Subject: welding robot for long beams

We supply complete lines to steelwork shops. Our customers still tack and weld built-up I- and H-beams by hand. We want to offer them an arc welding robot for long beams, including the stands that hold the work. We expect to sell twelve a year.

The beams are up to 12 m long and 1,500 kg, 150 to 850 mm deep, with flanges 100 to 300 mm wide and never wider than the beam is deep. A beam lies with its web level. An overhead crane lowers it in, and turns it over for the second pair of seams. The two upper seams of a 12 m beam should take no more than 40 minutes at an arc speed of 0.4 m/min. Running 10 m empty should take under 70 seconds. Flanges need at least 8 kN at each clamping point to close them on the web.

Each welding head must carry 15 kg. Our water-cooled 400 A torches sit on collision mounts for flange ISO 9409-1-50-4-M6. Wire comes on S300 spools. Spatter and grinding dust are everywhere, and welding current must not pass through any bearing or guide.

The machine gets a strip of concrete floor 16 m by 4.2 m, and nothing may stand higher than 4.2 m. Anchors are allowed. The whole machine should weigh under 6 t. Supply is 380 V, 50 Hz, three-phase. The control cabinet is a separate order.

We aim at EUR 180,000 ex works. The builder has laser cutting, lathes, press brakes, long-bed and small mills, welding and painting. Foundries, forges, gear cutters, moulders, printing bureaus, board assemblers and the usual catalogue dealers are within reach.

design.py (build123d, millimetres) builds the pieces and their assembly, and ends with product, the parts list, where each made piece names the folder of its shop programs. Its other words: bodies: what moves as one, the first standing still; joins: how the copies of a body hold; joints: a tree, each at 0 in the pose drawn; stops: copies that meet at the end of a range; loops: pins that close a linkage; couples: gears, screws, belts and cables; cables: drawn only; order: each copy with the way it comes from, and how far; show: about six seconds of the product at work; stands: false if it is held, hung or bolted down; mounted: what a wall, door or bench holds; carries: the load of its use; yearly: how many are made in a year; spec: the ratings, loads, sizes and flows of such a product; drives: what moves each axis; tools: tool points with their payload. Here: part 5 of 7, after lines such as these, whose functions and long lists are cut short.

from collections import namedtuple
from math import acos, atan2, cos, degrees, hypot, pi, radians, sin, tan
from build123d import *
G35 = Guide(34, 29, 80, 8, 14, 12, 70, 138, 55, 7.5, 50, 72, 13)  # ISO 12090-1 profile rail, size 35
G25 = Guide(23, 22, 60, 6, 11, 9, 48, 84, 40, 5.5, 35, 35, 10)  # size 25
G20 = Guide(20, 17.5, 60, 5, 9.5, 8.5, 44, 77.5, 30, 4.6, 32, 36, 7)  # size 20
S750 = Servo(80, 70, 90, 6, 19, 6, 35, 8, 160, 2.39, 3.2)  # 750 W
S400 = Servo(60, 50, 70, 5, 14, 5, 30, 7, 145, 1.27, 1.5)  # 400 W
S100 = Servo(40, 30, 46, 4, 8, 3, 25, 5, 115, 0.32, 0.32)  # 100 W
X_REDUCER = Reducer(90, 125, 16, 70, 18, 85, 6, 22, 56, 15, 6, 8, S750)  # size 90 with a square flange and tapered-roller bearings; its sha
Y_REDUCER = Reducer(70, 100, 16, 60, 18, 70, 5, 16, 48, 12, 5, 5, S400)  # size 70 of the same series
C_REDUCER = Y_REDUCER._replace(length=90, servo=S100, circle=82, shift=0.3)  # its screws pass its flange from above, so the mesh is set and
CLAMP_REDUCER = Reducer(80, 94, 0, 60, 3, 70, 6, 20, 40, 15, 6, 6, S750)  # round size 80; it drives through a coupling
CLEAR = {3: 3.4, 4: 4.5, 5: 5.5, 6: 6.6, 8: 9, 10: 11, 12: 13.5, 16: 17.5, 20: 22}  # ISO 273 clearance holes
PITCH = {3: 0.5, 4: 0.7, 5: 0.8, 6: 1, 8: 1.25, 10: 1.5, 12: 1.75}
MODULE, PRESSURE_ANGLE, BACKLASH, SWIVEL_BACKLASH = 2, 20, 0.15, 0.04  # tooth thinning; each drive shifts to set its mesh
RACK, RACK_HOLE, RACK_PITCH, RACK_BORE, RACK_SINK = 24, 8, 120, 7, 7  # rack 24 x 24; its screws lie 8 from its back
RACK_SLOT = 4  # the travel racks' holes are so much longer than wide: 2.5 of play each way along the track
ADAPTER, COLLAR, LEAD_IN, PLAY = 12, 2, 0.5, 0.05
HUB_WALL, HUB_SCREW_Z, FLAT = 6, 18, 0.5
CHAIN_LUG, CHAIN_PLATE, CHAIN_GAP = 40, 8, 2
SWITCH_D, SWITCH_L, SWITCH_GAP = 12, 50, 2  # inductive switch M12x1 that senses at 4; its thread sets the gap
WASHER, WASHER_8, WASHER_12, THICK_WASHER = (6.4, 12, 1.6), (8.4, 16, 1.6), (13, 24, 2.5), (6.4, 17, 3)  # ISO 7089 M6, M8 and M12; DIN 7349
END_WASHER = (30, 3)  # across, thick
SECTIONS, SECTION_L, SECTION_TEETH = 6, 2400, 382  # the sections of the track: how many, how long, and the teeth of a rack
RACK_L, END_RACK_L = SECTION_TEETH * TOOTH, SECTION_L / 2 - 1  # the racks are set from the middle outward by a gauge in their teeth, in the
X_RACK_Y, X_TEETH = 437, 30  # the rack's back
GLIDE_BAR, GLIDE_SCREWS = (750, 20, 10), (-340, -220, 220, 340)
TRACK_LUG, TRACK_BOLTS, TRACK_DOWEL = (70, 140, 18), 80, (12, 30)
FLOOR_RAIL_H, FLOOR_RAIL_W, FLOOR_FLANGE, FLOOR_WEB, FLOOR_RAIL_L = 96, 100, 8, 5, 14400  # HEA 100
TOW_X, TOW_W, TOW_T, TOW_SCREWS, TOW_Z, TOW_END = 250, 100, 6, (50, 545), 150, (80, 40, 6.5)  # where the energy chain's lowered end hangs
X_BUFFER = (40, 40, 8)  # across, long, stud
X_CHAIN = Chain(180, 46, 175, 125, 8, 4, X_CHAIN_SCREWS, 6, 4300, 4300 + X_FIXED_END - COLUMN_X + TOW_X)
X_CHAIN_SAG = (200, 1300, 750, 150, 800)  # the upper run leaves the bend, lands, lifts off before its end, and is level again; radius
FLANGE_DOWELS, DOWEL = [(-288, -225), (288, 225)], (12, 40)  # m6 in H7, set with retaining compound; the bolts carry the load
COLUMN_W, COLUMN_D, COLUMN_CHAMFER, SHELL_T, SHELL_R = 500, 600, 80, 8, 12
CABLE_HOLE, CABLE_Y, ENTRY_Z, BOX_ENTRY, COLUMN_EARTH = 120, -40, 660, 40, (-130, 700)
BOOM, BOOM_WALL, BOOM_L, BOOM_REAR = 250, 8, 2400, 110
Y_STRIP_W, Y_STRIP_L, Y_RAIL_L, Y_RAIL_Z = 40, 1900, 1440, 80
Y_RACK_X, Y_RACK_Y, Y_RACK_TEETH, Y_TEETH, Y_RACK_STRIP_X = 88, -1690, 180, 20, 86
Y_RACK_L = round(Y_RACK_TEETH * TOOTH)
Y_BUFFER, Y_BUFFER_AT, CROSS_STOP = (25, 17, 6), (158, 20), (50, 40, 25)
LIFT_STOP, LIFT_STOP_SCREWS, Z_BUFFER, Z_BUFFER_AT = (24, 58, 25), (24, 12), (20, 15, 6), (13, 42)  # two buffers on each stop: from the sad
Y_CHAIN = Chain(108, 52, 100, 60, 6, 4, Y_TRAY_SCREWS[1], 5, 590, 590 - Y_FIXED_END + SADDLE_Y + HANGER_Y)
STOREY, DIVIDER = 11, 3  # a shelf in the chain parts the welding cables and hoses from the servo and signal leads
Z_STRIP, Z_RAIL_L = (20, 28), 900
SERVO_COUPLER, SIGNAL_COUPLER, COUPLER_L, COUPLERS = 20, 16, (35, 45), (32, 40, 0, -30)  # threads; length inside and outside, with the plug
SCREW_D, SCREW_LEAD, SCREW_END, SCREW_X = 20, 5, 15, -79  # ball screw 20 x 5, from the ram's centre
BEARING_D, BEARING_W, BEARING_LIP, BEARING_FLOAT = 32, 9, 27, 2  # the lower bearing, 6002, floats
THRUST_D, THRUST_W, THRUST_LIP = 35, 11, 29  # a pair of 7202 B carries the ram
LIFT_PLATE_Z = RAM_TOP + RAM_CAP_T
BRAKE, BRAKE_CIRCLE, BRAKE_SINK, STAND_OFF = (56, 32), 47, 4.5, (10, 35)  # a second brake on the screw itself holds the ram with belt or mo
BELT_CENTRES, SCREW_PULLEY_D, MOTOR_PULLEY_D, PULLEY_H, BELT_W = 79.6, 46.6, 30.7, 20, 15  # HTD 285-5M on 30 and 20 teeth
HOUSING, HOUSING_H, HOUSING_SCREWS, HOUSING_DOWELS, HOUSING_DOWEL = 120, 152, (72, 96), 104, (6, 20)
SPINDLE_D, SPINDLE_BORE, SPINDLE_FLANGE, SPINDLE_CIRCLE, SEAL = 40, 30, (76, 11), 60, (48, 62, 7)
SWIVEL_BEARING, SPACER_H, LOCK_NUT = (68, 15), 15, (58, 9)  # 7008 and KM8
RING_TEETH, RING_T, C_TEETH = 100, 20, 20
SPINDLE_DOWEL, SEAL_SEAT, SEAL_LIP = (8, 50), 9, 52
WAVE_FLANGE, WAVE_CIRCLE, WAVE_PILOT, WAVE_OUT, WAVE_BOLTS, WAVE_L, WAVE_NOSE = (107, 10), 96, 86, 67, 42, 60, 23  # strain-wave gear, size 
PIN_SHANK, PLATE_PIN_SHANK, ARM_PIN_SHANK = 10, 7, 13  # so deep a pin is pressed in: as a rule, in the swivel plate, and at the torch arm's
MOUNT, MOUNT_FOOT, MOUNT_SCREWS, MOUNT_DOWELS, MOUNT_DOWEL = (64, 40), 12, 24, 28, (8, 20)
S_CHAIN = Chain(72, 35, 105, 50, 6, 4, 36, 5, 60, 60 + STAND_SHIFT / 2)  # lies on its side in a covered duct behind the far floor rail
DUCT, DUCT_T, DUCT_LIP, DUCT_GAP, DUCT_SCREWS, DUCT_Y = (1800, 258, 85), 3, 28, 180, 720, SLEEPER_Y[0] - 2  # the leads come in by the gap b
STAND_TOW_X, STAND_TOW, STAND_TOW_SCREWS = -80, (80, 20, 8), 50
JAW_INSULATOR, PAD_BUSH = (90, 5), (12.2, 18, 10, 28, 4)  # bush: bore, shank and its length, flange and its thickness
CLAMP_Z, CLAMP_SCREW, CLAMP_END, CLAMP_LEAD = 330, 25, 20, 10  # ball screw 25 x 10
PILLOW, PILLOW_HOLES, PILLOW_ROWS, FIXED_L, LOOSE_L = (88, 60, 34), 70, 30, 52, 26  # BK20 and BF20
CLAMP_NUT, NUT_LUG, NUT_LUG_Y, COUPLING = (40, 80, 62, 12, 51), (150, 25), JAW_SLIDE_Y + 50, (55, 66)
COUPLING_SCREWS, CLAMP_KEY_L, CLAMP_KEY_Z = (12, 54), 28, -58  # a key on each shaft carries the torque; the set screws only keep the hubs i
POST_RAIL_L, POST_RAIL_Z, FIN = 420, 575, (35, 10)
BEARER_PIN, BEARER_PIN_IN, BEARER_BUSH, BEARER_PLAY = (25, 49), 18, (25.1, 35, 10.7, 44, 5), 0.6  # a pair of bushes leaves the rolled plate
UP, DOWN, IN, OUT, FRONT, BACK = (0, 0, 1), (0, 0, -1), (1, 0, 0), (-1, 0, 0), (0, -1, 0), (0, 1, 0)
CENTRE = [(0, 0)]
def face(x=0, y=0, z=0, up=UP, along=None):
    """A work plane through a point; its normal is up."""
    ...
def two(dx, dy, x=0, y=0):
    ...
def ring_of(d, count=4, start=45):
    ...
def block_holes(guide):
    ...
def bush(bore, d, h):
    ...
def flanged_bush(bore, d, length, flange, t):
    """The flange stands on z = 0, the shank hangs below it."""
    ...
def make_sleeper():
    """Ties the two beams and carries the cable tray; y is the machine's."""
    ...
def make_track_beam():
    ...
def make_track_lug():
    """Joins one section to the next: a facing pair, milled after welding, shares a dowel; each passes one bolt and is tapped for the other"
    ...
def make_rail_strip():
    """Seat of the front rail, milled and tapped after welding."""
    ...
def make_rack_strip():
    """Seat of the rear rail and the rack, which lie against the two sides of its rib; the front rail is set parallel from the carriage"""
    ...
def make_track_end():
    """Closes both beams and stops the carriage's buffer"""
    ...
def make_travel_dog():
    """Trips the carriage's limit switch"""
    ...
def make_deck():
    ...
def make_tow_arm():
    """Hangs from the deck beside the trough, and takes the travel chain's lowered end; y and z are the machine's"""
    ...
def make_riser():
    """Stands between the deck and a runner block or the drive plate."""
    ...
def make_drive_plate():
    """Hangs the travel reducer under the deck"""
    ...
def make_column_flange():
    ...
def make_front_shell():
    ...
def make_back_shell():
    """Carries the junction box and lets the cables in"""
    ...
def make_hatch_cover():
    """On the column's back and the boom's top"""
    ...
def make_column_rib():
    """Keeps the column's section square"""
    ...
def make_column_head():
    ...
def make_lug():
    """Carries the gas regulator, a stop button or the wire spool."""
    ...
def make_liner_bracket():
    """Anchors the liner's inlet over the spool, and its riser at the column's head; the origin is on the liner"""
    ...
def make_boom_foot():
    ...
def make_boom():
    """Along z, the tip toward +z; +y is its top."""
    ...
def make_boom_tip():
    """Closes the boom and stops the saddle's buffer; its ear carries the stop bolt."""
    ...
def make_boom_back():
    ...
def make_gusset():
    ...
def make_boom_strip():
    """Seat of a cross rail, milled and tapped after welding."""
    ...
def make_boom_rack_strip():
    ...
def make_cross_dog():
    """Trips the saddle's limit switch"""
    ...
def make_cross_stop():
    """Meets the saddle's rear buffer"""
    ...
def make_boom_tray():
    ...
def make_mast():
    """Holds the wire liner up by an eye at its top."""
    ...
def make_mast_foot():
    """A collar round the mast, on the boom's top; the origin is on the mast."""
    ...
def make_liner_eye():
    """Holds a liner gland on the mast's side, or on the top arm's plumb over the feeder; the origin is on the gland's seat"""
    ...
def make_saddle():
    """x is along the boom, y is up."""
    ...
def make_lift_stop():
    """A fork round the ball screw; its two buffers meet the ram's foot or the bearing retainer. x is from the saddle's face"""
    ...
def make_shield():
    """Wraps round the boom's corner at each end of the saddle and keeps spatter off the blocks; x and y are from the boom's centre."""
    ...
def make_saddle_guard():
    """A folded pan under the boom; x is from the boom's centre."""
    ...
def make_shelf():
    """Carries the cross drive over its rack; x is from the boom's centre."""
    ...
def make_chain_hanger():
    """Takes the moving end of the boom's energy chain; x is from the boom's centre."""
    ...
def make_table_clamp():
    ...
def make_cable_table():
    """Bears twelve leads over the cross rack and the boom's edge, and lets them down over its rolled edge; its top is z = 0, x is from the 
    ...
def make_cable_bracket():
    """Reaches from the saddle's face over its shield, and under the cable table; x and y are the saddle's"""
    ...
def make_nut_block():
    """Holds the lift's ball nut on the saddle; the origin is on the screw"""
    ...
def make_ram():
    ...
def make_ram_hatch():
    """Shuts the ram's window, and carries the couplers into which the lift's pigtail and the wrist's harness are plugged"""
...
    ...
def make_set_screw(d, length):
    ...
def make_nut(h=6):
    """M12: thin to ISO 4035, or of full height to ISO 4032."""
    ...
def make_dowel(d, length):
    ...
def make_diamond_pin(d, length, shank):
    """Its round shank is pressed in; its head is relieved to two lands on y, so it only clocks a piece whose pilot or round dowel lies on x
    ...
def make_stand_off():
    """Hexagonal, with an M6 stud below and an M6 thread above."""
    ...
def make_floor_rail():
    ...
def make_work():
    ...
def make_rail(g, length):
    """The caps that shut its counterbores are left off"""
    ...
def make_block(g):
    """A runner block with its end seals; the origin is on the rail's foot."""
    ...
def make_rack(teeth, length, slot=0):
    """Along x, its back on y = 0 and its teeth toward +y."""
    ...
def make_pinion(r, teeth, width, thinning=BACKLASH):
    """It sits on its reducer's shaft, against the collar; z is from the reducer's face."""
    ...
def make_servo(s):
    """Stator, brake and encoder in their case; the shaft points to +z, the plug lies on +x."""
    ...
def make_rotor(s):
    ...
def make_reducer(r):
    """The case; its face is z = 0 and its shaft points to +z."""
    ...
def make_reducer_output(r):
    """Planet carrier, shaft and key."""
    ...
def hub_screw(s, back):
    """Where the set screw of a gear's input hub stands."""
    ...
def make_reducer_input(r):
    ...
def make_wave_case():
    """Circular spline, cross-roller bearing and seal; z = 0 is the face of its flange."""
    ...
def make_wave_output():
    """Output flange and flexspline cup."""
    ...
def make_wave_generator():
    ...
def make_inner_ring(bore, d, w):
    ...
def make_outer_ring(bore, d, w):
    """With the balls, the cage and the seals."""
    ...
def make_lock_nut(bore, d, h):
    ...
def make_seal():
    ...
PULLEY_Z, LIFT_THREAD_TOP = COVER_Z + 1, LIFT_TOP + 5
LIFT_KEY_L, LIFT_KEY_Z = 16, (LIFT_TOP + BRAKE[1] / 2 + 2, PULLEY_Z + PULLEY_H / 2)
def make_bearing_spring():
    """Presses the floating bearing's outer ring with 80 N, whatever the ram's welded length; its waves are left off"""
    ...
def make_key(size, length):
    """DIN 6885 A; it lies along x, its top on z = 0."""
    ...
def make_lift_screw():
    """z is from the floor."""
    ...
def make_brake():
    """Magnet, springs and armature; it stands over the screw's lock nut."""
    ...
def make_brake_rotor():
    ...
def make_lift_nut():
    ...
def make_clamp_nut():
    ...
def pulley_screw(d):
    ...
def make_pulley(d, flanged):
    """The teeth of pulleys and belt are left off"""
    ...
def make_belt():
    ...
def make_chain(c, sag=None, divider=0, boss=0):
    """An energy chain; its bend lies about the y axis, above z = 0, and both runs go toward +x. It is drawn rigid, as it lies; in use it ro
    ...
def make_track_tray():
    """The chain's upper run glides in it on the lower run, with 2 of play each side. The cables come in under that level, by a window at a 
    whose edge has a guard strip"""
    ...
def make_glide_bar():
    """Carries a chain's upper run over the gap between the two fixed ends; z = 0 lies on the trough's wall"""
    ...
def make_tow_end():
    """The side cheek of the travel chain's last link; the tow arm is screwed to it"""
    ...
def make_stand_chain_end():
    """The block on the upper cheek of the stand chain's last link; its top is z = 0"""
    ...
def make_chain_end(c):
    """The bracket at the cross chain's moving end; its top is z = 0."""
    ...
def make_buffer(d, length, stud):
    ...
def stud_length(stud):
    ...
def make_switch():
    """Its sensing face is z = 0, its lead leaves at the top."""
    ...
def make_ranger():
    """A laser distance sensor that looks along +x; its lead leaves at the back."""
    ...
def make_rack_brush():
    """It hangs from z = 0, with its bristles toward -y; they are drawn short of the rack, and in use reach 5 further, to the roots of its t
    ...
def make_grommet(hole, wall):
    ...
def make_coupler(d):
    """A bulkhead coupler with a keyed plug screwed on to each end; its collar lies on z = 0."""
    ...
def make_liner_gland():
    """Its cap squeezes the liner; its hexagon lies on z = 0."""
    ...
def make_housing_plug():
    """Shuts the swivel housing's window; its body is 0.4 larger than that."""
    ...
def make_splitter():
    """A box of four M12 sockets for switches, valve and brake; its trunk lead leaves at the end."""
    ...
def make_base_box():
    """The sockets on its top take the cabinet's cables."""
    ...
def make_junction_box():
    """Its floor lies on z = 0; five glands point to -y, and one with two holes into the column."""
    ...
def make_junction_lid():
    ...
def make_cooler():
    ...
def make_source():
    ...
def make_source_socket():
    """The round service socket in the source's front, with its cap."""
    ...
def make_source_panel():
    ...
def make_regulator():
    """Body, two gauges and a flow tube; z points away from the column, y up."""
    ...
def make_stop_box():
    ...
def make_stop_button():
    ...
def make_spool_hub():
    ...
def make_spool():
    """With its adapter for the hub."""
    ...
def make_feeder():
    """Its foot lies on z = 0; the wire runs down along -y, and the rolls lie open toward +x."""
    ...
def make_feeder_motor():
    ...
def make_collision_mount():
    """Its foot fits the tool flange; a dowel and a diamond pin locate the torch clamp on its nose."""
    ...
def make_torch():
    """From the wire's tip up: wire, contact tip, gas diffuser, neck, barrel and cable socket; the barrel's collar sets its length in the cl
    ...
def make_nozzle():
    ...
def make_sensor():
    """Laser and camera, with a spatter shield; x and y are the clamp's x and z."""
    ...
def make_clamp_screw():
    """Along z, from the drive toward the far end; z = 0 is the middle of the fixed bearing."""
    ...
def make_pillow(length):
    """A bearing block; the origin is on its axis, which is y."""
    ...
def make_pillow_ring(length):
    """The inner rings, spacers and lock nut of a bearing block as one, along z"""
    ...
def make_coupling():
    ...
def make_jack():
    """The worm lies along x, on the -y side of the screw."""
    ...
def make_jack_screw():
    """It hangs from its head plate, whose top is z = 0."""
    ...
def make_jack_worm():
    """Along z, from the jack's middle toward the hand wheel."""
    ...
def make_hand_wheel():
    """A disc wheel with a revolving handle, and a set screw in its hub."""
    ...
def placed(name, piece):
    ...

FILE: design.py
# Screws, set screws and lock nuts go in with thread locker; earth screws bear on ring lugs and bare metal
SCREWS = {  # ISO 4762: thread, length
    "Track earth screw": (8, 16), "Tray screw": (6, 16), "Chain foot screw": (6, 20), "Travel rail screw": (8, 30), "Travel rack screw": (6, 30), "Stand earth screw": (8, 16),
    "Motor plate screw": (8, 100), "Clamp reducer screw": (6, 25), "Clamp servo screw": (6, 20), "Bearing block screw": (8, 60), "Post rail screw": (6, 20),
    "Jack foot screw": (10, 30), "Riser screw": (8, 80), "Drive plate screw": (8, 80), "Travel reducer screw": (6, 25), "Travel servo screw": (6, 20), "Rack brush screw": (5, 50),
    "Travel chain screw": (6, 12), "Lug screw": (6, 16), "Source screw": (8, 20), "Column earth screw": (6, 8), "Junction box screw": (6, 10), "Board screw": (3, 8),
    "Lid screw": (4, 10), "Cross rail screw": (6, 25), "Cross rack screw": (6, 30), "Boom tray screw": (5, 12), "Travel pinion screw": (8, 20),
    "Cross block screw": (6, 30), "Lift block screw": (5, 25), "Nut block screw": (6, 30), "Lift nut screw": (6, 20), "Shield screw": (6, 20),
    "Saddle guard screw": (6, 16), "Lift stop screw": (6, 30), "Shelf screw": (6, 25), "Cross reducer screw": (5, 20), "Cross servo screw": (5, 16),
    "Hanger screw": (6, 16), "Cross chain screw": (5, 12), "Saddle earth screw": (6, 10), "Saddle distributor screw": (4, 16), "Cross pinion screw": (5, 16),
    "Lift rail screw": (5, 20), "Retainer screw": (5, 25), "Lift plate screw": (8, 40), "Tension screw": (6, 25), "Lift servo screw": (5, 16), "Belt cover screw": (4, 12),
    "Ram earth screw": (4, 6), "Ram distributor screw": (4, 10), "Insulator screw": (6, 30), "Feeder motor screw": (6, 50), "Feeder screw": (6, 20), "Arm screw": (6, 16),
    "Housing screw": (8, 180), "Swivel reducer screw": (5, 25), "Swivel servo screw": (4, 16), "Pinion guard screw": (4, 12), "Swivel pinion screw": (5, 16),
    "Yoke screw": (6, 50), "Cheek screw": (6, 30), "Tilt gear screw": (5, 20), "Tilt servo screw": (5, 16), "Torch arm screw": (8, 50), "Mount screw": (6, 25),
    "Torch clamp screw": (6, 60), "Pinch screw": (6, 50), "Sensor screw": (5, 45), "Shoe screw": (10, 45), "Clamp nut screw": (6, 25), "Rest block screw": (6, 25),
    "Jack head screw": (8, 30), "Glide bar screw": (5, 12), "Roof screw": (5, 12), "Stand lug screw": (6, 16), "Carriage sensor screw": (5, 60), "Tow arm screw": (8, 20),
    "Hatch screw": (6, 10), "Bearing cap screw": (5, 16), "Lift brake screw": (4, 35), "Bearer screw": (8, 20), "Rib screw": (6, 30), "Rib yoke screw": (6, 25),
    "Cable bracket screw": (8, 25), "Table clamp screw": (5, 30), "Ram clamp screw": (5, 30), "Ram hatch screw": (4, 8), "Duct lid screw": (5, 8), "Stand chain screw": (5, 10), "Stand tow screw": (6, 20),
}
BOLTS = {  # ISO 4017
    "Levelling screw": (16, 30), "Track bolt": (16, 35), "Foot bolt": (12, 45), "Jaw bolt": (12, 45), "Return bolt": (10, 20), "Column bolt": (20, 45),
    "Boom bolt": (16, 40), "Fixed pad bolt": (12, 90), "Sliding pad bolt": (12, 90), "Tip bolt": (12, 35),
}
SET_SCREWS = {  # ISO 4026
    "Post pin": (12, 40), "Wheel screw": (5, 10), "Screw pulley screw": (5, 8), "Motor pulley screw": (5, 5), "Coupling screw": (8, 16), "Travel hub screw": (4, 6),
    "Cross hub screw": (4, 6), "Swivel hub screw": (4, 6), "Tilt hub screw": (4, 6), "Clamp hub screw": (4, 6),
}
DOWELS = {  # ISO 2338
    "Track dowel": TRACK_DOWEL, "Column dowel": DOWEL, "Boom dowel": DOWEL, "Housing dowel": HOUSING_DOWEL, "Swivel plate dowel": HOUSING_DOWEL, "Spindle dowel": SPINDLE_DOWEL,
    "Cheek dowel": HOUSING_DOWEL, "Tilt stop": DOWEL, "Mount dowel": MOUNT_DOWEL,
}
DIAMOND_PINS = {  # diameter, length, shank
    "Swivel plate diamond pin": (*HOUSING_DOWEL, PLATE_PIN_SHANK), "Arm dowel": (*HOUSING_DOWEL, ARM_PIN_SHANK), "Mount diamond pin": (*MOUNT_DOWEL, MOUNT_DOWEL[1] / 2),
    "Cheek diamond pin": (*HOUSING_DOWEL, PIN_SHANK), "Tool pin": (*HOUSING_DOWEL, PIN_SHANK),
}

if __name__ == "__main__":
    assembly = Compound(children=[
        *placed("Sleeper", make_sleeper()),  # Sleeper
        *placed("Levelling screw", make_bolt(*BOLTS["Levelling screw"])),  # Levelling screw
        *placed("Track beam", make_track_beam()),  # Track beam
        *placed("Track lug", make_track_lug()),  # Track lug
        *placed("Track dowel", make_dowel(*DOWELS["Track dowel"])),  # Track dowel
        *placed("Track bolt", make_bolt(*BOLTS["Track bolt"])),  # Track bolt
        *placed("Track earth screw", make_screw(*SCREWS["Track earth screw"])),  # Track earth screw
        *placed("Rail strip", make_rail_strip()),  # Rail strip
        *placed("Rack strip", make_rack_strip()),  # Rack strip
        *placed("Track end", make_track_end()),  # Track end
        *placed("Travel dog", make_travel_dog()),  # Travel dog
        *placed("Track tray", make_track_tray()),  # Track tray
        *placed("Tray screw", make_screw(*SCREWS["Tray screw"])),  # Tray screw
        *placed("Chain foot screw", make_screw(*SCREWS["Chain foot screw"])),  # Chain foot screw
        *placed("Glide bar", make_glide_bar()),  # Glide bar
        *placed("Glide bar screw", make_screw(*SCREWS["Glide bar screw"])),  # Glide bar screw
        *placed("Travel rail", make_rail(G35, SECTION_L)),  # Travel rail
        *placed("Travel end rail", make_rail(G35, SECTION_L / 2)),  # Travel end rail
        *placed("Travel rail screw", make_screw(*SCREWS["Travel rail screw"])),  # Travel rail screw
        *placed("Travel rack", make_rack(SECTION_TEETH, SECTION_L, RACK_SLOT)),  # Travel rack
        *placed("Travel end rack", make_rack(SECTION_TEETH // 2, END_RACK_L, RACK_SLOT)),  # Travel end rack
        *placed("Travel rack screw", make_screw(*SCREWS["Travel rack screw"])),  # Travel rack screw
        *placed("Travel chain", make_chain(X_CHAIN, X_CHAIN_SAG)),  # Travel chain
        *placed("Connector box", make_base_box()),  # Connector box
        *placed("Floor rail", make_floor_rail()),  # Floor rail
        *placed("Rail stop", make_rail_stop()),  # Rail stop
        *placed("Pull lug", make_pull_lug()),  # Pull lug
        *placed("Floor cover", make_floor_cover()),  # Floor cover
        *placed("Chain duct", make_chain_duct()),  # Chain duct
        *placed("Duct lid", make_duct_lid()),  # Duct lid
        *placed("Duct lid screw", make_screw(*SCREWS["Duct lid screw"])),  # Duct lid screw
        *placed("Stand chain", make_chain(S_CHAIN, boss=DUCT_T)),  # Stand chain
        *placed("Stand chain screw", make_screw(*SCREWS["Stand chain screw"])),  # Stand chain screw
        *placed("Stand foot", make_stand_foot()),  # Stand foot
        *placed("Stand tow", make_stand_tow()),  # Stand tow
        *placed("Stand chain end", make_stand_chain_end()),  # Stand chain end
        *placed("Stand tow screw", make_screw(*SCREWS["Stand tow screw"])),  # Stand tow screw
        *placed("Bed duct", make_bed_duct()),  # Bed duct
        *placed("Rail clamp", make_rail_clamp()),  # Rail clamp
        *placed("Foot bolt", make_bolt(*BOLTS["Foot bolt"])),  # Foot bolt
        *placed("Stand leg", make_stand_leg()),  # Stand leg
        *placed("Bed beam", make_bed_beam()),  # Bed beam
        *placed("Bed tie", make_bed_tie()),  # Bed tie
        *placed("Way", make_way()),  # Way
        *placed("Thrust bar", make_thrust_bar()),  # Thrust bar
        *placed("Roof lug", make_roof_lug()),  # Roof lug
        *placed("Screw roof", make_screw_roof()),  # Screw roof
        *placed("Roof screw", make_screw(*SCREWS["Roof screw"])),  # Roof screw
        *placed("Stand earth screw", make_screw(*SCREWS["Stand earth screw"])),  # Stand earth screw
        *placed("Jaw base", make_jaw_base()),  # Jaw base
        *placed("Jaw bolt", make_bolt(*BOLTS["Jaw bolt"])),  # Jaw bolt
        *placed("Return bolt", make_bolt(*BOLTS["Return bolt"])),  # Return bolt
        *placed("Fixed jaw", make_jaw()),  # Fixed jaw
        *placed("Fixed pad", make_jaw_pad()),  # Fixed pad
        *placed("Fixed pad insulator", make_jaw_insulator()),  # Fixed pad insulator
        *placed("Fixed pad bush", flanged_bush(*PAD_BUSH)),  # Fixed pad bush
        *placed("Fixed pad washer", bush(*WASHER_12)),  # Fixed pad washer
        *placed("Fixed pad bolt", make_bolt(*BOLTS["Fixed pad bolt"])),  # Fixed pad bolt
        *placed("Clamp motor plate", make_clamp_motor_plate()),  # Clamp motor plate
        *placed("Motor plate screw", make_screw(*SCREWS["Motor plate screw"])),  # Motor plate screw
        *placed("Clamp reducer", make_reducer(CLAMP_REDUCER)),  # Clamp reducer
        *placed("Clamp reducer screw", make_screw(*SCREWS["Clamp reducer screw"])),  # Clamp reducer screw
        *placed("Clamp servo", make_servo(CLAMP_REDUCER.servo)),  # Clamp servo
        *placed("Clamp servo screw", make_screw(*SCREWS["Clamp servo screw"])),  # Clamp servo screw
        *placed("Fixed bearing block", make_pillow(FIXED_L)),  # Fixed bearing block
        *placed("Loose bearing block", make_pillow(LOOSE_L)),  # Loose bearing block
        *placed("Bearing block screw", make_screw(*SCREWS["Bearing block screw"])),  # Bearing block screw
        *placed("Post", make_post()),  # Post
        *placed("Post cap", make_post_cap()),  # Post cap
        *placed("Post pin", make_set_screw(*SET_SCREWS["Post pin"])),  # Post pin
        *placed("Post fin", make_post_fin()),  # Post fin
        *placed("Jack shelf", make_jack_shelf()),  # Jack shelf
        *placed("Post rail", make_rail(G25, POST_RAIL_L)),  # Post rail
        *placed("Post rail screw", make_screw(*SCREWS["Post rail screw"])),  # Post rail screw
        *placed("Jack", make_jack()),  # Jack
        *placed("Jack foot screw", make_screw(*SCREWS["Jack foot screw"])),  # Jack foot screw
        *placed("Stand lug", make_lug()),  # Stand lug
        *placed("Stand lug screw", make_screw(*SCREWS["Stand lug screw"])),  # Stand lug screw
        *placed("Stand stop box", make_stop_box()),  # Stand stop box
        *placed("Stand stop button", make_stop_button()),  # Stand stop button
        *placed("Work", make_work()),  # Work
        *placed("Travel block", make_block(G35)),  # Travel block
        *placed("Riser", make_riser()),  # Riser
        *placed("Drive riser", make_riser()),  # Drive riser
        *placed("Deck", make_deck()),  # Deck
        *placed("Riser screw", make_screw(*SCREWS["Riser screw"])),  # Riser screw
        *placed("Drive plate", make_drive_plate()),  # Drive plate
        *placed("Drive plate washer", bush(*WASHER_8)),  # Drive plate washer
        *placed("Drive plate screw", make_screw(*SCREWS["Drive plate screw"])),  # Drive plate screw
        *placed("Travel reducer", make_reducer(X_REDUCER)),  # Travel reducer
        *placed("Travel reducer screw", make_screw(*SCREWS["Travel reducer screw"])),  # Travel reducer screw
        *placed("Travel servo", make_servo(X_REDUCER.servo)),  # Travel servo
        *placed("Travel servo screw", make_screw(*SCREWS["Travel servo screw"])),  # Travel servo screw
        *placed("Rack brush", make_rack_brush()),  # Rack brush
        *placed("Rack brush screw", make_screw(*SCREWS["Rack brush screw"])),  # Rack brush screw
        *placed("Travel buffer", make_buffer(*X_BUFFER)),  # Travel buffer
        *placed("Travel switch", make_switch()),  # Travel switch
        *placed("Travel switch nut", make_nut()),  # Travel switch nut
        *placed("Carriage sensor", make_ranger()),  # Carriage sensor
        *placed("Carriage sensor screw", make_screw(*SCREWS["Carriage sensor screw"])),  # Carriage sensor screw
        *placed("Tow arm", make_tow_arm()),  # Tow arm
        *placed("Tow arm screw", make_screw(*SCREWS["Tow arm screw"])),  # Tow arm screw
        *placed("Travel chain end", make_tow_end()),  # Travel chain end
        *placed("Travel chain screw", make_screw(*SCREWS["Travel chain screw"])),  # Travel chain screw
        *placed("Column flange", make_column_flange()),  # Column flange
        *placed("Column bolt", make_bolt(*BOLTS["Column bolt"])),  # Column bolt
        *placed("Column dowel", make_dowel(*DOWELS["Column dowel"])),  # Column dowel
        *placed("Front shell", make_front_shell()),  # Front shell
        *placed("Back shell", make_back_shell()),  # Back shell
        *placed("Column rib", make_column_rib()),  # Column rib
        *placed("Column head", make_column_head()),  # Column head
        *placed("Lug", make_lug()),  # Lug
        *placed("Lug screw", make_screw(*SCREWS["Lug screw"])),  # Lug screw
        *placed("Gas regulator", make_regulator()),  # Gas regulator
        *placed("Stop box", make_stop_box()),  # Stop box
        *placed("Stop button", make_stop_button()),  # Stop button
        *placed("Spool hub", make_spool_hub()),  # Spool hub
        *placed("Wire spool", make_spool()),  # Wire spool
        *placed("Spool nut", make_lock_nut(30, 70, 14)),  # Spool nut
        *placed("Column grommet", make_grommet(CABLE_HOLE, SHELL_T)),  # Column grommet
        *placed("Hatch cover", make_hatch_cover()),  # Hatch cover
        *placed("Hatch screw", make_screw(*SCREWS["Hatch screw"])),  # Hatch screw
        *placed("Torch cooler", make_cooler()),  # Torch cooler
        *placed("Power source", make_source()),  # Power source
        *placed("Source panel", make_source_panel()),  # Source panel
        *placed("Source socket", make_source_socket()),  # Source socket
        *placed("Source screw", make_screw(*SCREWS["Source screw"])),  # Source screw
        *placed("Column earth screw", make_screw(*SCREWS["Column earth screw"])),  # Column earth screw
        *placed("Junction box", make_junction_box()),  # Junction box
        *placed("Junction box screw", make_screw(*SCREWS["Junction box screw"])),  # Junction box screw
        *placed("Interface board", make_board()),  # Interface board
        *placed("Board screw", make_screw(*SCREWS["Board screw"])),  # Board screw
        *placed("Junction lid", make_junction_lid()),  # Junction lid
        *placed("Lid screw", make_screw(*SCREWS["Lid screw"])),  # Lid screw
        *placed("Boom foot", make_boom_foot()),  # Boom foot
        *placed("Boom bolt", make_bolt(*BOLTS["Boom bolt"])),  # Boom bolt
        *placed("Boom dowel", make_dowel(*DOWELS["Boom dowel"])),  # Boom dowel
        *placed("Boom", make_boom()),  # Boom
        *placed("Boom grommet", make_grommet(CABLE_HOLE, BOOM_WALL)),  # Boom grommet
        *placed("Boom tip", make_boom_tip()),  # Boom tip
        *placed("Tip bolt", make_bolt(*BOLTS["Tip bolt"])),  # Tip bolt
        *placed("Tip nut", make_nut(10.8)),  # Tip nut
        *placed("Boom back", make_boom_back()),  # Boom back
        *placed("Gusset", make_gusset()),  # Gusset
        *placed("Boom strip", make_boom_strip()),  # Boom strip
        *placed("Boom rack strip", make_boom_rack_strip()),  # Boom rack strip
        *placed("Cross dog", make_cross_dog()),  # Cross dog
        *placed("Cross stop", make_cross_stop()),  # Cross stop
        *placed("Mast", make_mast()),  # Mast
        *placed("Mast foot", make_mast_foot()),  # Mast foot
        *placed("Mast eye", make_liner_eye()),  # Mast eye
        *placed("Liner bracket", make_liner_bracket()),  # Liner bracket
        *placed("Liner gland", make_liner_gland()),  # Liner gland
        *placed("Cross rail", make_rail(G25, Y_RAIL_L)),  # Cross rail
        *placed("Cross rail screw", make_screw(*SCREWS["Cross rail screw"])),  # Cross rail screw
        *placed("Cross rack", make_rack(Y_RACK_TEETH, Y_RACK_L)),  # Cross rack
        *placed("Cross rack screw", make_screw(*SCREWS["Cross rack screw"])),  # Cross rack screw
        *placed("Boom tray", make_boom_tray()),  # Boom tray
        *placed("Boom tray screw", make_screw(*SCREWS["Boom tray screw"])),  # Boom tray screw
        *placed("Cross chain", make_chain(Y_CHAIN, divider=DIVIDER)),  # Cross chain
        *placed("Travel output", make_reducer_output(X_REDUCER)),  # Travel output
        *placed("Travel pinion", make_pinion(X_REDUCER, X_TEETH, RACK + 2)),  # Travel pinion
        *placed("Travel washer", bush(CLEAR[X_REDUCER.end], *END_WASHER)),  # Travel washer
        *placed("Travel pinion screw", make_screw(*SCREWS["Travel pinion screw"])),  # Travel pinion screw
        *placed("Travel rotor", make_rotor(X_REDUCER.servo)),  # Travel rotor
        *placed("Travel sun wheel", make_reducer_input(X_REDUCER)),  # Travel sun wheel
        *placed("Travel hub screw", make_set_screw(*SET_SCREWS["Travel hub screw"])),  # Travel hub screw
        *placed("Cross block", make_block(G25)),  # Cross block
        *placed("Cross block washer", bush(*WASHER)),  # Cross block washer
        *placed("Cross block screw", make_screw(*SCREWS["Cross block screw"])),  # Cross block screw
        *placed("Saddle", make_saddle()),  # Saddle
        *placed("Lift block", make_block(G20)),  # Lift block
        *placed("Lift block screw", make_screw(*SCREWS["Lift block screw"])),  # Lift block screw
        *placed("Nut block", make_nut_block()),  # Nut block
        *placed("Nut block screw", make_screw(*SCREWS["Nut block screw"])),  # Nut block screw
        *placed("Lift nut", make_lift_nut()),  # Lift nut
        *placed("Lift nut screw", make_screw(*SCREWS["Lift nut screw"])),  # Lift nut screw
        *placed("Shield", make_shield()),  # Shield
        *placed("Shield screw", make_screw(*SCREWS["Shield screw"])),  # Shield screw
        *placed("Cross buffer", make_buffer(*Y_BUFFER)),  # Cross buffer
        *placed("Saddle guard", make_saddle_guard()),  # Saddle guard
        *placed("Saddle guard screw", make_screw(*SCREWS["Saddle guard screw"])),  # Saddle guard screw
        *placed("Cross switch", make_switch()),  # Cross switch
        *placed("Cross switch nut", make_nut()),  # Cross switch nut
        *placed("Lift switch", make_switch()),  # Lift switch
        *placed("Lift switch nut", make_nut()),  # Lift switch nut
        *placed("Lift stop", make_lift_stop()),  # Lift stop
        *placed("Lift buffer", make_buffer(*Z_BUFFER)),  # Lift buffer
        *placed("Lift stop screw", make_screw(*SCREWS["Lift stop screw"])),  # Lift stop screw
        *placed("Shelf", make_shelf()),  # Shelf
        *placed("Shelf screw", make_screw(*SCREWS["Shelf screw"])),  # Shelf screw
        *placed("Cross reducer", make_reducer(Y_REDUCER)),  # Cross reducer
        *placed("Cross reducer screw", make_screw(*SCREWS["Cross reducer screw"])),  # Cross reducer screw
        *placed("Cross servo", make_servo(Y_REDUCER.servo)),  # Cross servo
        *placed("Cross servo screw", make_screw(*SCREWS["Cross servo screw"])),  # Cross servo screw
        *placed("Chain hanger", make_chain_hanger()),  # Chain hanger
        *placed("Hanger screw", make_screw(*SCREWS["Hanger screw"])),  # Hanger screw
        *placed("Cross chain end", make_chain_end(Y_CHAIN)),  # Cross chain end
        *placed("Cross chain screw", make_screw(*SCREWS["Cross chain screw"])),  # Cross chain screw
        *placed("Cable bracket", make_cable_bracket()),  # Cable bracket
        *placed("Cable bracket screw", make_screw(*SCREWS["Cable bracket screw"])),  # Cable bracket screw
        *placed("Cable table", make_cable_table()),  # Cable table
        *placed("Table clamp", make_table_clamp()),  # Table clamp
        *placed("Table clamp screw", make_screw(*SCREWS["Table clamp screw"])),  # Table clamp screw
        *placed("Saddle earth screw", make_screw(*SCREWS["Saddle earth screw"])),  # Saddle earth screw
        *placed("Saddle distributor", make_splitter()),  # Saddle distributor
        *placed("Saddle distributor screw", make_screw(*SCREWS["Saddle distributor screw"])),  # Saddle distributor screw
        *placed("Cross output", make_reducer_output(Y_REDUCER)),  # Cross output
        *placed("Cross pinion", make_pinion(Y_REDUCER, Y_TEETH, RACK + 2)),  # Cross pinion
        *placed("Cross washer", bush(CLEAR[Y_REDUCER.end], *END_WASHER)),  # Cross washer
        *placed("Cross pinion screw", make_screw(*SCREWS["Cross pinion screw"])),  # Cross pinion screw
        *placed("Cross rotor", make_rotor(Y_REDUCER.servo)),  # Cross rotor
        *placed("Cross sun wheel", make_reducer_input(Y_REDUCER)),  # Cross sun wheel
        *placed("Cross hub screw", make_set_screw(*SET_SCREWS["Cross hub screw"])),  # Cross hub screw
        *placed("Ram", make_ram()),  # Ram
        *placed("Ram strip", make_ram_strip()),  # Ram strip
        *placed("Ram foot", make_ram_foot()),  # Ram foot
        *placed("Ram cap", make_ram_cap()),  # Ram cap
        *placed("Feeder pad", make_feeder_pad()),  # Feeder pad
        *placed("Outrigger", make_outrigger()),  # Outrigger
        *placed("Lift rail", make_rail(G20, Z_RAIL_L)),  # Lift rail
        *placed("Lift rail screw", make_screw(*SCREWS["Lift rail screw"])),  # Lift rail screw
        *placed("Bearing spring", make_bearing_spring()),  # Bearing spring
        *placed("Low bearing outer", make_outer_ring(SCREW_END, BEARING_D, BEARING_W)),  # Low bearing outer
        *placed("Bearing cap", make_bearing_cap()),  # Bearing cap
        *placed("Bearing cap screw", make_screw(*SCREWS["Bearing cap screw"])),  # Bearing cap screw
        *placed("Thrust bearing outer", make_outer_ring(SCREW_END, THRUST_D, THRUST_W)),  # Thrust bearing outer
        *placed("Retainer", make_retainer()),  # Retainer
        *placed("Retainer screw", make_screw(*SCREWS["Retainer screw"])),  # Retainer screw
        *placed("Lift plate", make_lift_plate()),  # Lift plate
        *placed("Lift plate screw", make_screw(*SCREWS["Lift plate screw"])),  # Lift plate screw
        *placed("Lift brake", make_brake()),  # Lift brake
        *placed("Lift brake screw", make_screw(*SCREWS["Lift brake screw"])),  # Lift brake screw
        *placed("Stand-off", make_stand_off()),  # Stand-off
        *placed("Motor slide", make_motor_slide()),  # Motor slide
        *placed("Tension washer", bush(*THICK_WASHER)),  # Tension washer
        *placed("Tension screw", make_screw(*SCREWS["Tension screw"])),  # Tension screw
        *placed("Lift servo", make_servo(S400)),  # Lift servo
        *placed("Lift servo screw", make_screw(*SCREWS["Lift servo screw"])),  # Lift servo screw
        *placed("Belt", make_belt()),  # Belt
        *placed("Belt cover", make_belt_cover()),  # Belt cover
        *placed("Belt cover screw", make_screw(*SCREWS["Belt cover screw"])),  # Belt cover screw
        *placed("Ram hatch", make_ram_hatch()),  # Ram hatch
        *placed("Ram hatch screw", make_screw(*SCREWS["Ram hatch screw"])),  # Ram hatch screw
        *placed("Servo coupler", make_coupler(SERVO_COUPLER)),  # Servo coupler
        *placed("Signal coupler", make_coupler(SIGNAL_COUPLER)),  # Signal coupler
        *placed("Ram lug", make_ram_lug()),  # Ram lug
        *placed("Ram clamp", make_ram_clamp()),  # Ram clamp
        *placed("Ram clamp screw", make_screw(*SCREWS["Ram clamp screw"])),  # Ram clamp screw
        *placed("Ram earth screw", make_screw(*SCREWS["Ram earth screw"])),  # Ram earth screw
        *placed("Ram distributor", make_splitter()),  # Ram distributor
        *placed("Ram distributor screw", make_screw(*SCREWS["Ram distributor screw"])),  # Ram distributor screw
        *placed("Feeder insulator", make_feeder_insulator()),  # Feeder insulator
        *placed("Insulator washer", bush(*WASHER)),  # Insulator washer
        *placed("Insulator screw", make_screw(*SCREWS["Insulator screw"])),  # Insulator screw
        *placed("Wire feeder", make_feeder()),  # Wire feeder
        *placed("Feeder motor", make_feeder_motor()),  # Feeder motor
        *placed("Feeder motor screw", make_screw(*SCREWS["Feeder motor screw"])),  # Feeder motor screw
        *placed("Feeder screw", make_screw(*SCREWS["Feeder screw"])),  # Feeder screw
        *placed("Low arm", make_low_arm()),  # Low arm
        *placed("Top arm", make_top_arm()),  # Top arm
        *placed("Arm eye", make_liner_eye()),  # Arm eye
        *placed("Arm gland", make_liner_gland()),  # Arm gland
        *placed("Arm screw", make_screw(*SCREWS["Arm screw"])),  # Arm screw
        *placed("Swivel housing", make_swivel_housing()),  # Swivel housing
        *placed("Housing dowel", make_dowel(*DOWELS["Housing dowel"])),  # Housing dowel
        *placed("Swivel plate dowel", make_dowel(*DOWELS["Swivel plate dowel"])),  # Swivel plate dowel
        *placed("Swivel plate diamond pin", make_diamond_pin(*DIAMOND_PINS["Swivel plate diamond pin"])),  # Swivel plate diamond pin
        *placed("Housing plug", make_housing_plug()),  # Housing plug
        *placed("Housing screw", make_screw(*SCREWS["Housing screw"])),  # Housing screw
        *placed("Swivel plate", make_swivel_plate()),  # Swivel plate
        *placed("Swivel seal", make_seal()),  # Swivel seal
        *placed("Swivel bearing outer", make_outer_ring(SPINDLE_D, *SWIVEL_BEARING)),  # Swivel bearing outer
        *placed("Outer spacer", make_outer_spacer()),  # Outer spacer
        *placed("Swivel reducer", make_reducer(C_REDUCER)),  # Swivel reducer
        *placed("Swivel reducer screw", make_screw(*SCREWS["Swivel reducer screw"])),  # Swivel reducer screw
        *placed("Swivel servo", make_servo(C_REDUCER.servo)),  # Swivel servo
        *placed("Swivel servo screw", make_screw(*SCREWS["Swivel servo screw"])),  # Swivel servo screw
        *placed("Pinion guard", make_pinion_guard()),  # Pinion guard
        *placed("Pinion guard screw", make_screw(*SCREWS["Pinion guard screw"])),  # Pinion guard screw
        *placed("Lift screw", make_lift_screw()),  # Lift screw
        *placed("Low bearing inner", make_inner_ring(SCREW_END, BEARING_D, BEARING_W)),  # Low bearing inner
        *placed("Thrust bearing inner", make_inner_ring(SCREW_END, THRUST_D, THRUST_W)),  # Thrust bearing inner
        *placed("Lift lock nut", make_lock_nut(SCREW_END, 25, 8)),  # Lift lock nut
        *placed("Lift key", make_key(S400.key, LIFT_KEY_L)),  # Lift key
        *placed("Lift brake rotor", make_brake_rotor()),  # Lift brake rotor
        *placed("Screw pulley", make_pulley(SCREW_PULLEY_D, False)),  # Screw pulley
        *placed("Screw pulley screw", make_set_screw(*SET_SCREWS["Screw pulley screw"])),  # Screw pulley screw
        *placed("Lift rotor", make_rotor(S400)),  # Lift rotor
        *placed("Motor pulley", make_pulley(MOTOR_PULLEY_D, True)),  # Motor pulley
        *placed("Motor pulley screw", make_set_screw(*SET_SCREWS["Motor pulley screw"])),  # Motor pulley screw
        *placed("Swivel output", make_reducer_output(C_REDUCER)),  # Swivel output
        *placed("Swivel pinion", make_pinion(C_REDUCER, C_TEETH, RING_T + 6, SWIVEL_BACKLASH)),  # Swivel pinion
        *placed("Swivel washer", bush(CLEAR[C_REDUCER.end], *END_WASHER)),  # Swivel washer
        *placed("Swivel pinion screw", make_screw(*SCREWS["Swivel pinion screw"])),  # Swivel pinion screw
        *placed("Swivel rotor", make_rotor(C_REDUCER.servo)),  # Swivel rotor
        *placed("Swivel sun wheel", make_reducer_input(C_REDUCER)),  # Swivel sun wheel
        *placed("Swivel hub screw", make_set_screw(*SET_SCREWS["Swivel hub screw"])),  # Swivel hub screw
        *placed("Spindle", make_spindle()),  # Spindle
        *placed("Swivel bearing inner", make_inner_ring(SPINDLE_D, *SWIVEL_BEARING)),  # Swivel bearing inner
        *placed("Inner spacer", make_inner_spacer()),  # Inner spacer
        *placed("Swivel lock nut", make_lock_nut(SPINDLE_D, *LOCK_NUT)),  # Swivel lock nut
        *placed("Ring gear", make_ring_gear()),  # Ring gear
        *placed("Yoke", make_yoke()),  # Yoke
        *placed("Spindle dowel", make_dowel(*DOWELS["Spindle dowel"])),  # Spindle dowel
        *placed("Yoke screw", make_screw(*SCREWS["Yoke screw"])),  # Yoke screw
        *placed("Cheek", make_cheek()),  # Cheek
        *placed("Tilt stop", make_dowel(*DOWELS["Tilt stop"])),  # Tilt stop
        *placed("Cheek dowel", make_dowel(*DOWELS["Cheek dowel"])),  # Cheek dowel
        *placed("Cheek diamond pin", make_diamond_pin(*DIAMOND_PINS["Cheek diamond pin"])),  # Cheek diamond pin
        *placed("Cheek screw", make_screw(*SCREWS["Cheek screw"])),  # Cheek screw
        *placed("Cheek rib", make_cheek_rib()),  # Cheek rib
        *placed("Rib screw", make_screw(*SCREWS["Rib screw"])),  # Rib screw
        *placed("Rib yoke screw", make_screw(*SCREWS["Rib yoke screw"])),  # Rib yoke screw
        *placed("Tilt gear", make_wave_case()),  # Tilt gear
        *placed("Tilt gear screw", make_screw(*SCREWS["Tilt gear screw"])),  # Tilt gear screw
        *placed("Tilt servo", make_servo(S400)),  # Tilt servo
        *placed("Tilt servo screw", make_screw(*SCREWS["Tilt servo screw"])),  # Tilt servo screw
        *placed("Tilt rotor", make_rotor(S400)),  # Tilt rotor
        *placed("Wave generator", make_wave_generator()),  # Wave generator
        *placed("Tilt hub screw", make_set_screw(*SET_SCREWS["Tilt hub screw"])),  # Tilt hub screw
        *placed("Tilt output", make_wave_output()),  # Tilt output
        *placed("Torch arm", make_torch_arm()),  # Torch arm
        *placed("Torch arm screw", make_screw(*SCREWS["Torch arm screw"])),  # Torch arm screw
        *placed("Arm dowel", make_diamond_pin(*DIAMOND_PINS["Arm dowel"])),  # Arm dowel
        *placed("Tool pin", make_diamond_pin(*DIAMOND_PINS["Tool pin"])),  # Tool pin
        *placed("Collision mount", make_collision_mount()),  # Collision mount
        *placed("Mount screw", make_screw(*SCREWS["Mount screw"])),  # Mount screw
        *placed("Mount dowel", make_dowel(*DOWELS["Mount dowel"])),  # Mount dowel
        *placed("Mount diamond pin", make_diamond_pin(*DIAMOND_PINS["Mount diamond pin"])),  # Mount diamond pin
        *placed("Torch clamp", make_torch_clamp()),  # Torch clamp
        *placed("Torch clamp screw", make_screw(*SCREWS["Torch clamp screw"])),  # Torch clamp screw
        *placed("Pinch screw", make_screw(*SCREWS["Pinch screw"])),  # Pinch screw
        *placed("Torch sleeve", make_torch_sleeve()),  # Torch sleeve
        *placed("Torch", make_torch()),  # Torch
        *placed("Gas nozzle", make_nozzle()),  # Gas nozzle
        *placed("Seam sensor", make_sensor()),  # Seam sensor
        *placed("Sensor screw", make_screw(*SCREWS["Sensor screw"])),  # Sensor screw
        *placed("Jaw slide", make_jaw_slide()),  # Jaw slide
        *placed("Sliding jaw", make_jaw()),  # Sliding jaw
        *placed("Sliding pad", make_jaw_pad()),  # Sliding pad
        *placed("Sliding pad insulator", make_jaw_insulator()),  # Sliding pad insulator
        *placed("Sliding pad bush", flanged_bush(*PAD_BUSH)),  # Sliding pad bush
        *placed("Sliding pad washer", bush(*WASHER_12)),  # Sliding pad washer
        *placed("Sliding pad bolt", make_bolt(*BOLTS["Sliding pad bolt"])),  # Sliding pad bolt
        *placed("Jaw gusset", make_gusset()),  # Jaw gusset
        *placed("Nut lug", make_nut_lug()),  # Nut lug
        *placed("Shoe", make_shoe()),  # Shoe
        *placed("Shoe screw", make_screw(*SCREWS["Shoe screw"])),  # Shoe screw
        *placed("Clamp nut", make_clamp_nut()),  # Clamp nut
        *placed("Clamp nut screw", make_screw(*SCREWS["Clamp nut screw"])),  # Clamp nut screw

        *placed("Clamp screw", make_clamp_screw()),  # Clamp screw
        *placed("Fixed bearing ring", make_pillow_ring(FIXED_L)),  # Fixed bearing ring
        *placed("Loose bearing ring", make_pillow_ring(LOOSE_L)),  # Loose bearing ring
        *placed("Clamp key", make_key(CLAMP_REDUCER.key, CLAMP_KEY_L)),  # Clamp key
        *placed("Coupling", make_coupling()),  # Coupling
        *placed("Coupling screw", make_set_screw(*SET_SCREWS["Coupling screw"])),  # Coupling screw
        *placed("Clamp output", make_reducer_output(CLAMP_REDUCER)),  # Clamp output
        *placed("Clamp rotor", make_rotor(CLAMP_REDUCER.servo)),  # Clamp rotor
        *placed("Clamp sun wheel", make_reducer_input(CLAMP_REDUCER)),  # Clamp sun wheel
        *placed("Clamp hub screw", make_set_screw(*SET_SCREWS["Clamp hub screw"])),  # Clamp hub screw
        *placed("Rest block", make_block(G25)),  # Rest block
        *placed("Rest back", make_rest_back()),  # Rest back
        *placed("Rest top", make_rest_top()),  # Rest top
        *placed("Rest gusset", make_rest_gusset()),  # Rest gusset
        *placed("Bearer pin", make_bearer_pin()),  # Bearer pin
        *placed("Bearer bush", flanged_bush(*BEARER_BUSH)),  # Bearer bush
        *placed("Bearer washer", bush(CLEAR[8], *END_WASHER)),  # Bearer washer
        *placed("Bearer screw", make_screw(*SCREWS["Bearer screw"])),  # Bearer screw
        *placed("Rest block screw", make_screw(*SCREWS["Rest block screw"])),  # Rest block screw
        *placed("Jack screw", make_jack_screw()),  # Jack screw
        *placed("Jack head screw", make_screw(*SCREWS["Jack head screw"])),  # Jack head screw
        *placed("Bearer", make_bearer()),  # Bearer
        *placed("Jack worm", make_jack_worm()),  # Jack worm
        *placed("Hand wheel", make_hand_wheel()),  # Hand wheel
        *placed("Wheel screw", make_set_screw(*SET_SCREWS["Wheel screw"])),  # Wheel screw
    ])


# ================================================================ the product
STEEL, ALUMINIUM = "mild steel S235", "aluminium 6061-T6"
GREEN, DARK, LIGHT, WHITE, BRIGHT = "#1f9a3c paint", "#2b2e36 paint", "#a9afb4 paint", "#e9e9e2 paint", "aluminium"
BLACK = "black plastic"
MADE = [
    (STEEL, LIGHT, ["Sleeper", "Track beam", "Track lug", "Track end"]),
    (STEEL, DARK, ["Rail strip", "Rack strip", "Travel dog", "Riser", "Drive riser", "Drive plate", "Fixed jaw", "Sliding jaw", "Tow arm",
        "Rail clamp", "Clamp motor plate", "Screw roof", "Rail stop", "Pull lug", "Floor cover", "Chain duct", "Duct lid", "Cable bracket", "Cable table"]),
    (STEEL, GREEN, ["Deck", "Column flange", "Front shell", "Back shell", "Column rib", "Column head", "Lug", "Boom foot", "Boom", "Boom tip", "Boom back", "Gusset",
        "Boom rack strip", "Cross dog", "Cross stop", "Saddle", "Shield", "Saddle guard", "Shelf", "Chain hanger", "Ram", "Ram strip", "Ram foot", "Ram cap",
        "Feeder pad", "Outrigger", "Stand foot", "Stand leg", "Bed beam", "Bed tie", "Thrust bar", "Jaw base", "Jaw slide", "Nut lug", "Post", "Post fin",
        "Jack shelf", "Rest back", "Rest gusset", "Bearer pin", "Jaw gusset", "Roof lug", "Stand lug", "Hatch cover", "Post cap", "Rest top", "Stand tow", "Bed duct",
        "Ram hatch", "Ram lug", "Liner bracket"]),
    (STEEL, WHITE, ["Boom strip", "Mast", "Top arm", "Low arm", "Way", "Mast foot", "Mast eye", "Arm eye"]),
    ("galvanised steel DX51D", "zinc steel", ["Boom tray"]),
    (ALUMINIUM, BRIGHT, ["Nut block", "Lift plate", "Motor slide", "Swivel housing", "Swivel plate", "Yoke", "Cheek", "Cheek rib", "Torch arm", "Torch clamp"]),
    ("steel C45", "blackened steel", ["Ring gear"]),
    (STEEL, "blackened steel", ["Lift stop", "Retainer", "Bearing cap", "Inner spacer", "Outer spacer"]),
    ("steel C45", "steel", ["Spindle"]),
    ("steel S690QL", DARK, ["Bearer"]),
    (STEEL, "steel", ["Fixed pad", "Sliding pad"]),
    ("cast iron", "cast iron", ["Shoe"]),
    ("phenolic laminate", "#8a4a2a plastic", ["Feeder insulator", "Torch sleeve", "Fixed pad insulator", "Sliding pad insulator"]),
    ("PA12", "light grey plastic", ["Belt cover"]),
    ("PA12", BLACK, ["Pinion guard", "Table clamp", "Ram clamp"]),
    ("FR4", "green", ["Interface board"]),
]
FOLDERS = {"Drive riser": "riser", "Jaw gusset": "gusset", "Stand lug": "lug", "Interface board": "board", "Mast eye": "liner_eye", "Arm eye": "liner_eye"} | {
    f"{jaw} {name}": folder for jaw in ("Fixed", "Sliding") for name, folder in (("jaw", "jaw"), ("pad", "jaw_pad"), ("pad insulator", "jaw_insulator"))}
SIDES = ("left", "right")
ENDS = ("left near", "left far", "right near", "right far")


def tapped(plane, points, d, depth, pitch=None, male=False):
    return [{"male": male, "d": d, "pitch": pitch or PITCH[d], "from": list(plane.from_local_coords((x, y, 0))), "to": list(plane.from_local_coords((x, y, -depth)))} for x, y in points]


def bought(name, finish, grams, *threads, **more):
    return {"bought": name, "finish": finish, "grams": grams, **({"threads": sum(threads, [])} if threads else {}), **more}


def servo_unit(name, s, grams):
    label = f"AC servo motor {round(s.torque * 100 * pi, -1):.0f} W 3000 rpm 230 V, with 24 V spring brake {s.brake} N m and absolute encoder"
    return {f"{name} servo": bought(label, "black paint", 0.8 * grams), f"{name} rotor": bought(label, "steel", 0.2 * grams)}


def reducer_unit(name, r, ratio, grams, radial=None):
    label = f"planetary reducer size {r.d}, {ratio}:1, sealed and greased for life" + (f", 3 arcmin, tapered-roller output for {radial} N radial in running" if radial else "")
    flange = [] if r.shift else tapped(face(), ring_of(r.circle), r.screw, 13)
    return {f"{name} reducer": bought(label, BRIGHT, 0.7 * grams, flange, tapped(face(z=-r.length, up=DOWN), ring_of(r.servo.circle), r.servo.screw, ADAPTER)),
            f"{name} output": bought(label, "steel", 0.265 * grams, tapped(face(z=r.reach), CENTRE, r.end, 3 * r.end)),
            f"{name} sun wheel": bought(label, "steel", 0.035 * grams, tapped(hub_screw(r.servo, -r.length), CENTRE, 4, HUB_WALL))}


def rail_unit(g, length, kg_a_metre):
    return bought(f"profile rail size {round(g.w * 1.03 / 5) * 5}, {length:g} long, hardened and ground, with hole caps", "blackened steel", kg_a_metre * length)


def block_unit(g, grams):
    return bought(f"ball runner block for profile rail size {round(g.w * 1.03 / 5) * 5}, with end seals and scrapers", "#30343a paint", grams, tapped(face(z=g.top), block_holes(g), g.screw, g.depth))


def chain_unit(name, c, kind, grams, end_grams, end_threads):
    return {f"{name} chain": bought(f"energy chain {c.w} x {c.h}, R{c.r}, {kind}, with its fixed end", BLACK, grams, material="PA6-GF30"),
            f"{name} chain end": bought(f"moving end bracket for a chain {c.w} wide", "zinc steel", end_grams, end_threads)}


def pulley_unit(d, teeth, grams):
    return bought(f"timing pulley HTD 5M, {teeth} teeth, bore 14 with keyway", BRIGHT, grams, tapped(pulley_screw(d), CENTRE, 5, (d - S400.shaft) / 2))


def buffer_unit(d, length, stud):
    return bought(f"rubber buffer {d} x {length} with M{stud} stud", "black rubber", d * 2, tapped(face(), CENTRE, stud, stud_length(stud), male=True))


X_RATIO, Y_RATIO, C_RATIO, B_RATIO, CLAMP_RATIO = 50, 50, 25, 100, 10
SCREW_TEETH, MOTOR_TEETH = 30, 20
CLAMP_FORCE = 12000  # at the slide; its shoes' friction leaves about 9,500 on the work
SWITCH = bought("inductive limit switch M12x1, 4 mm, weld-field immune, 24 V PNP, normally closed", "chrome", 30, tapped(face(z=SWITCH_L - 8), CENTRE, SWITCH_D, SWITCH_L - 8, 1, True))
DISTRIBUTOR = bought("sensor distributor box IP67, four keyed M12 sockets, 24 V 2 A each", BLACK, 150)
SCREW_BRAKE = "spring-applied holding brake 1.5 N m, 24 V 7 W, bore 14 with keyway"
WELDER, STOP = "pulsed MIG/MAG power source 400 A, 380 V 18 kW, on its torch cooler", "emergency stop button in its box, two channels 24 V"
WAVE, LIFT_SCREW, JAW_SCREW = f"strain wave gearbox size 25, {B_RATIO}:1, with cross-roller bearing and seal", "ball screw 20 x 5 with flanged nut", "ball screw 25 x 10 with flanged nut"
SCREW_JACK, TORCH, ENCLOSURE = "worm gearbox screw jack 25 kN, lead screw Tr30x6, 6:1, self-locking", "water-cooled MIG/MAG machine torch 400 A", "steel enclosure IP65 with terminal strip and glands"
BOUGHT = {
    "Floor rail": bought("rolled section HEA 100, grouted to the floor", DARK, 16.7 * FLOOR_RAIL_L, material=STEEL),
    "Work": bought("welded steel beam, the work", "#3b3f4a paint", 160000, material=STEEL, prop=True),
    "Connector box": bought("floor connector box with sockets for 380 V, servo leads, 24 V, welding return and gas", LIGHT, 6000),
    "Travel rail": rail_unit(G35, SECTION_L, 6.3), "Travel end rail": rail_unit(G35, SECTION_L / 2, 6.3),
    "Cross rail": rail_unit(G25, Y_RAIL_L, 3.2), "Lift rail": rail_unit(G20, Z_RAIL_L, 2.2), "Post rail": rail_unit(G25, POST_RAIL_L, 3.2),
    "Travel block": block_unit(G35, 1900), "Cross block": block_unit(G25, 510), "Lift block": block_unit(G20, 300), "Rest block": block_unit(G25, 510),
    "Travel rack": bought("rack module 2, 24 x 24 with slotted holes, C45, hardened and ground", "blackened steel", 4.1 * SECTION_L),
    "Travel end rack": bought("rack module 2, 24 x 24 with slotted holes, half length, C45, hardened and ground", "blackened steel", 4.1 * END_RACK_L),
    "Cross rack": bought("rack module 2, 24 x 24, C45, hardened and ground", "blackened steel", 4.1 * Y_RACK_L),
    **{f"{name} pinion": bought(f"spur pinion module 2, {teeth} teeth, bore {r.shaft} with keyway, hardened and ground", "steel", grams)
       for name, teeth, r, grams in (("Travel", X_TEETH, X_REDUCER, 560), ("Cross", Y_TEETH, Y_REDUCER, 220), ("Swivel", C_TEETH, C_REDUCER, 220))},
    **{f"{name} washer": bought(f"shaft end washer 30 x {CLEAR[screw]} x 3", "steel", 16) for name, screw in (("Travel", X_REDUCER.end), ("Cross", Y_REDUCER.end), ("Swivel", C_REDUCER.end), ("Bearer", 8))},
    **servo_unit("Travel", S750, 3600), **servo_unit("Cross", S400, 1800), **servo_unit("Lift", S400, 1800), **servo_unit("Swivel", S100, 700), **servo_unit("Tilt", S400, 1800), **servo_unit("Clamp", S750, 3600),
    **reducer_unit("Travel", X_REDUCER, X_RATIO, 4300, 5500), **reducer_unit("Cross", Y_REDUCER, Y_RATIO, 2400, 3200), **reducer_unit("Swivel", C_REDUCER, C_RATIO, 2200, 3200),
    **reducer_unit("Clamp", CLAMP_REDUCER, CLAMP_RATIO, 2200),
    "Tilt gear": bought(WAVE, BRIGHT, 1300, tapped(face(z=-WAVE_L, up=DOWN), ring_of(S400.circle), S400.screw, ADAPTER)),
    "Tilt output": bought(WAVE, "steel", 550, tapped(face(z=WAVE_NOSE), WAVE_OUT_HOLES, 8, 12)),
    "Wave generator": bought(WAVE, "steel", 250, tapped(hub_screw(S400, -WAVE_L), CENTRE, 4, HUB_WALL)),
    "Lift screw": bought(LIFT_SCREW, "steel", 2200, tapped(face(z=LIFT_THREAD_TOP), CENTRE, SCREW_END, LIFT_THREAD_TOP - LIFT_PLATE_Z - 2 * THRUST_W, 1, True)), "Lift nut": bought(LIFT_SCREW, "steel", 330),
    "Clamp screw": bought(JAW_SCREW, "steel", 3700), "Clamp nut": bought(JAW_SCREW, "steel", 560),
    **{f"{kind} bearing {part}": bought(f"bearing block {label}", finish, grams * share) for kind, label, grams in (("Fixed", "bore 20, paired 60-degree thrust bearings for 25 kN, with lock nut", 1500), ("Loose", "BF20, ball bearing", 750))
       for part, finish, share in (("block", "blackened steel", 0.85), ("ring", "steel", 0.15))},
    "Clamp key": bought("parallel key DIN 6885 A 6 x 6 x 28", "steel", 8),
    "Coupling": bought("shaft coupling 55 x 66 for 60 N m, steel hubs, both bores 20 with keyway", "steel", 950, *[tapped(face(0, COUPLING[0] / 2, z, BACK), CENTRE, 8, (COUPLING[0] - CLAMP_END) / 2) for z in COUPLING_SCREWS]),
    **{f"Low bearing {part}": {"bought": "BEARING 6002"} for part in ("inner", "outer")},
    **{f"Thrust bearing {part}": bought("angular-contact ball bearing 7202 B, 40 degrees, 15 x 35 x 11", "steel", grams) for part, grams in (("inner", 14), ("outer", 32))},
    **{f"Swivel bearing {part}": bought("angular-contact ball bearing 7008-2RS, 40 x 68 x 15, matched for light preload", "steel", grams) for part, grams in (("inner", 65), ("outer", 130))},
    "Bearing spring": bought("bearing preload wave washer 27 x 31.5, 4 free, 2 fitted", "steel", 2),
    "Swivel seal": bought("shaft seal 48 x 62 x 7", "black rubber", 15, material="rubber NBR"),
    "Lift lock nut": bought("lock nut M15x1", "steel", 15, tapped(face(z=8), CENTRE, SCREW_END, 8, 1)),
    "Lift brake": bought(SCREW_BRAKE, "blackened steel", 400), "Lift brake rotor": bought(SCREW_BRAKE, "steel", 60), "Lift key": bought("parallel key DIN 6885 A 5 x 5 x 16", "steel", 3),
    "Stand-off": bought("hexagon stand-off M6 x 35, stud and thread", "zinc steel", 22, tapped(face(), CENTRE, 6, 12, male=True), tapped(face(z=STAND_OFF[1]), CENTRE, 6, 16)),
    "Swivel lock nut": bought("lock nut KM8, M40x1.5", "steel", 85, tapped(face(z=LOCK_NUT[1]), CENTRE, SPINDLE_D, LOCK_NUT[1], 1.5)),
    "Screw pulley": pulley_unit(SCREW_PULLEY_D, SCREW_TEETH, 85), "Motor pulley": pulley_unit(MOTOR_PULLEY_D, MOTOR_TEETH, 35),
    "Belt": bought("timing belt HTD 285-5M-15", "black rubber", 16, material="rubber CR"),
    "Track tray": bought("guide trough for an energy chain, galvanised, 188 x 100 x 2400", "zinc steel", 14300),
    "Glide bar": bought("polyethylene glide bar 20 x 10 x 750 for the trough, with threaded inserts", "white plastic", 150, tapped(face(), [(x, 0) for x in GLIDE_SCREWS], 5, 14), material="HDPE"),
    **chain_unit("Travel", X_CHAIN, "gliding, with separators and reverse-bend links", 21000, 160, tapped(face(z=TOW_END[2] / 2), two(TOW_SCREWS[0], 0), 6, TOW_END[2])),
    **chain_unit("Cross", Y_CHAIN, "with shelf and separators", 2600, 440, tapped(face(), two(0, Y_CHAIN.lugs), Y_CHAIN.screw, CHAIN_PLATE)),
    **chain_unit("Stand", S_CHAIN, "for running on its side, with separators", 1500, 250, tapped(face(), two(STAND_TOW_SCREWS, 0), 6, 16)),
    "Carriage sensor": bought("anti-collision laser distance sensor, 24 V 2 W, two switched outputs", BLACK, 120),
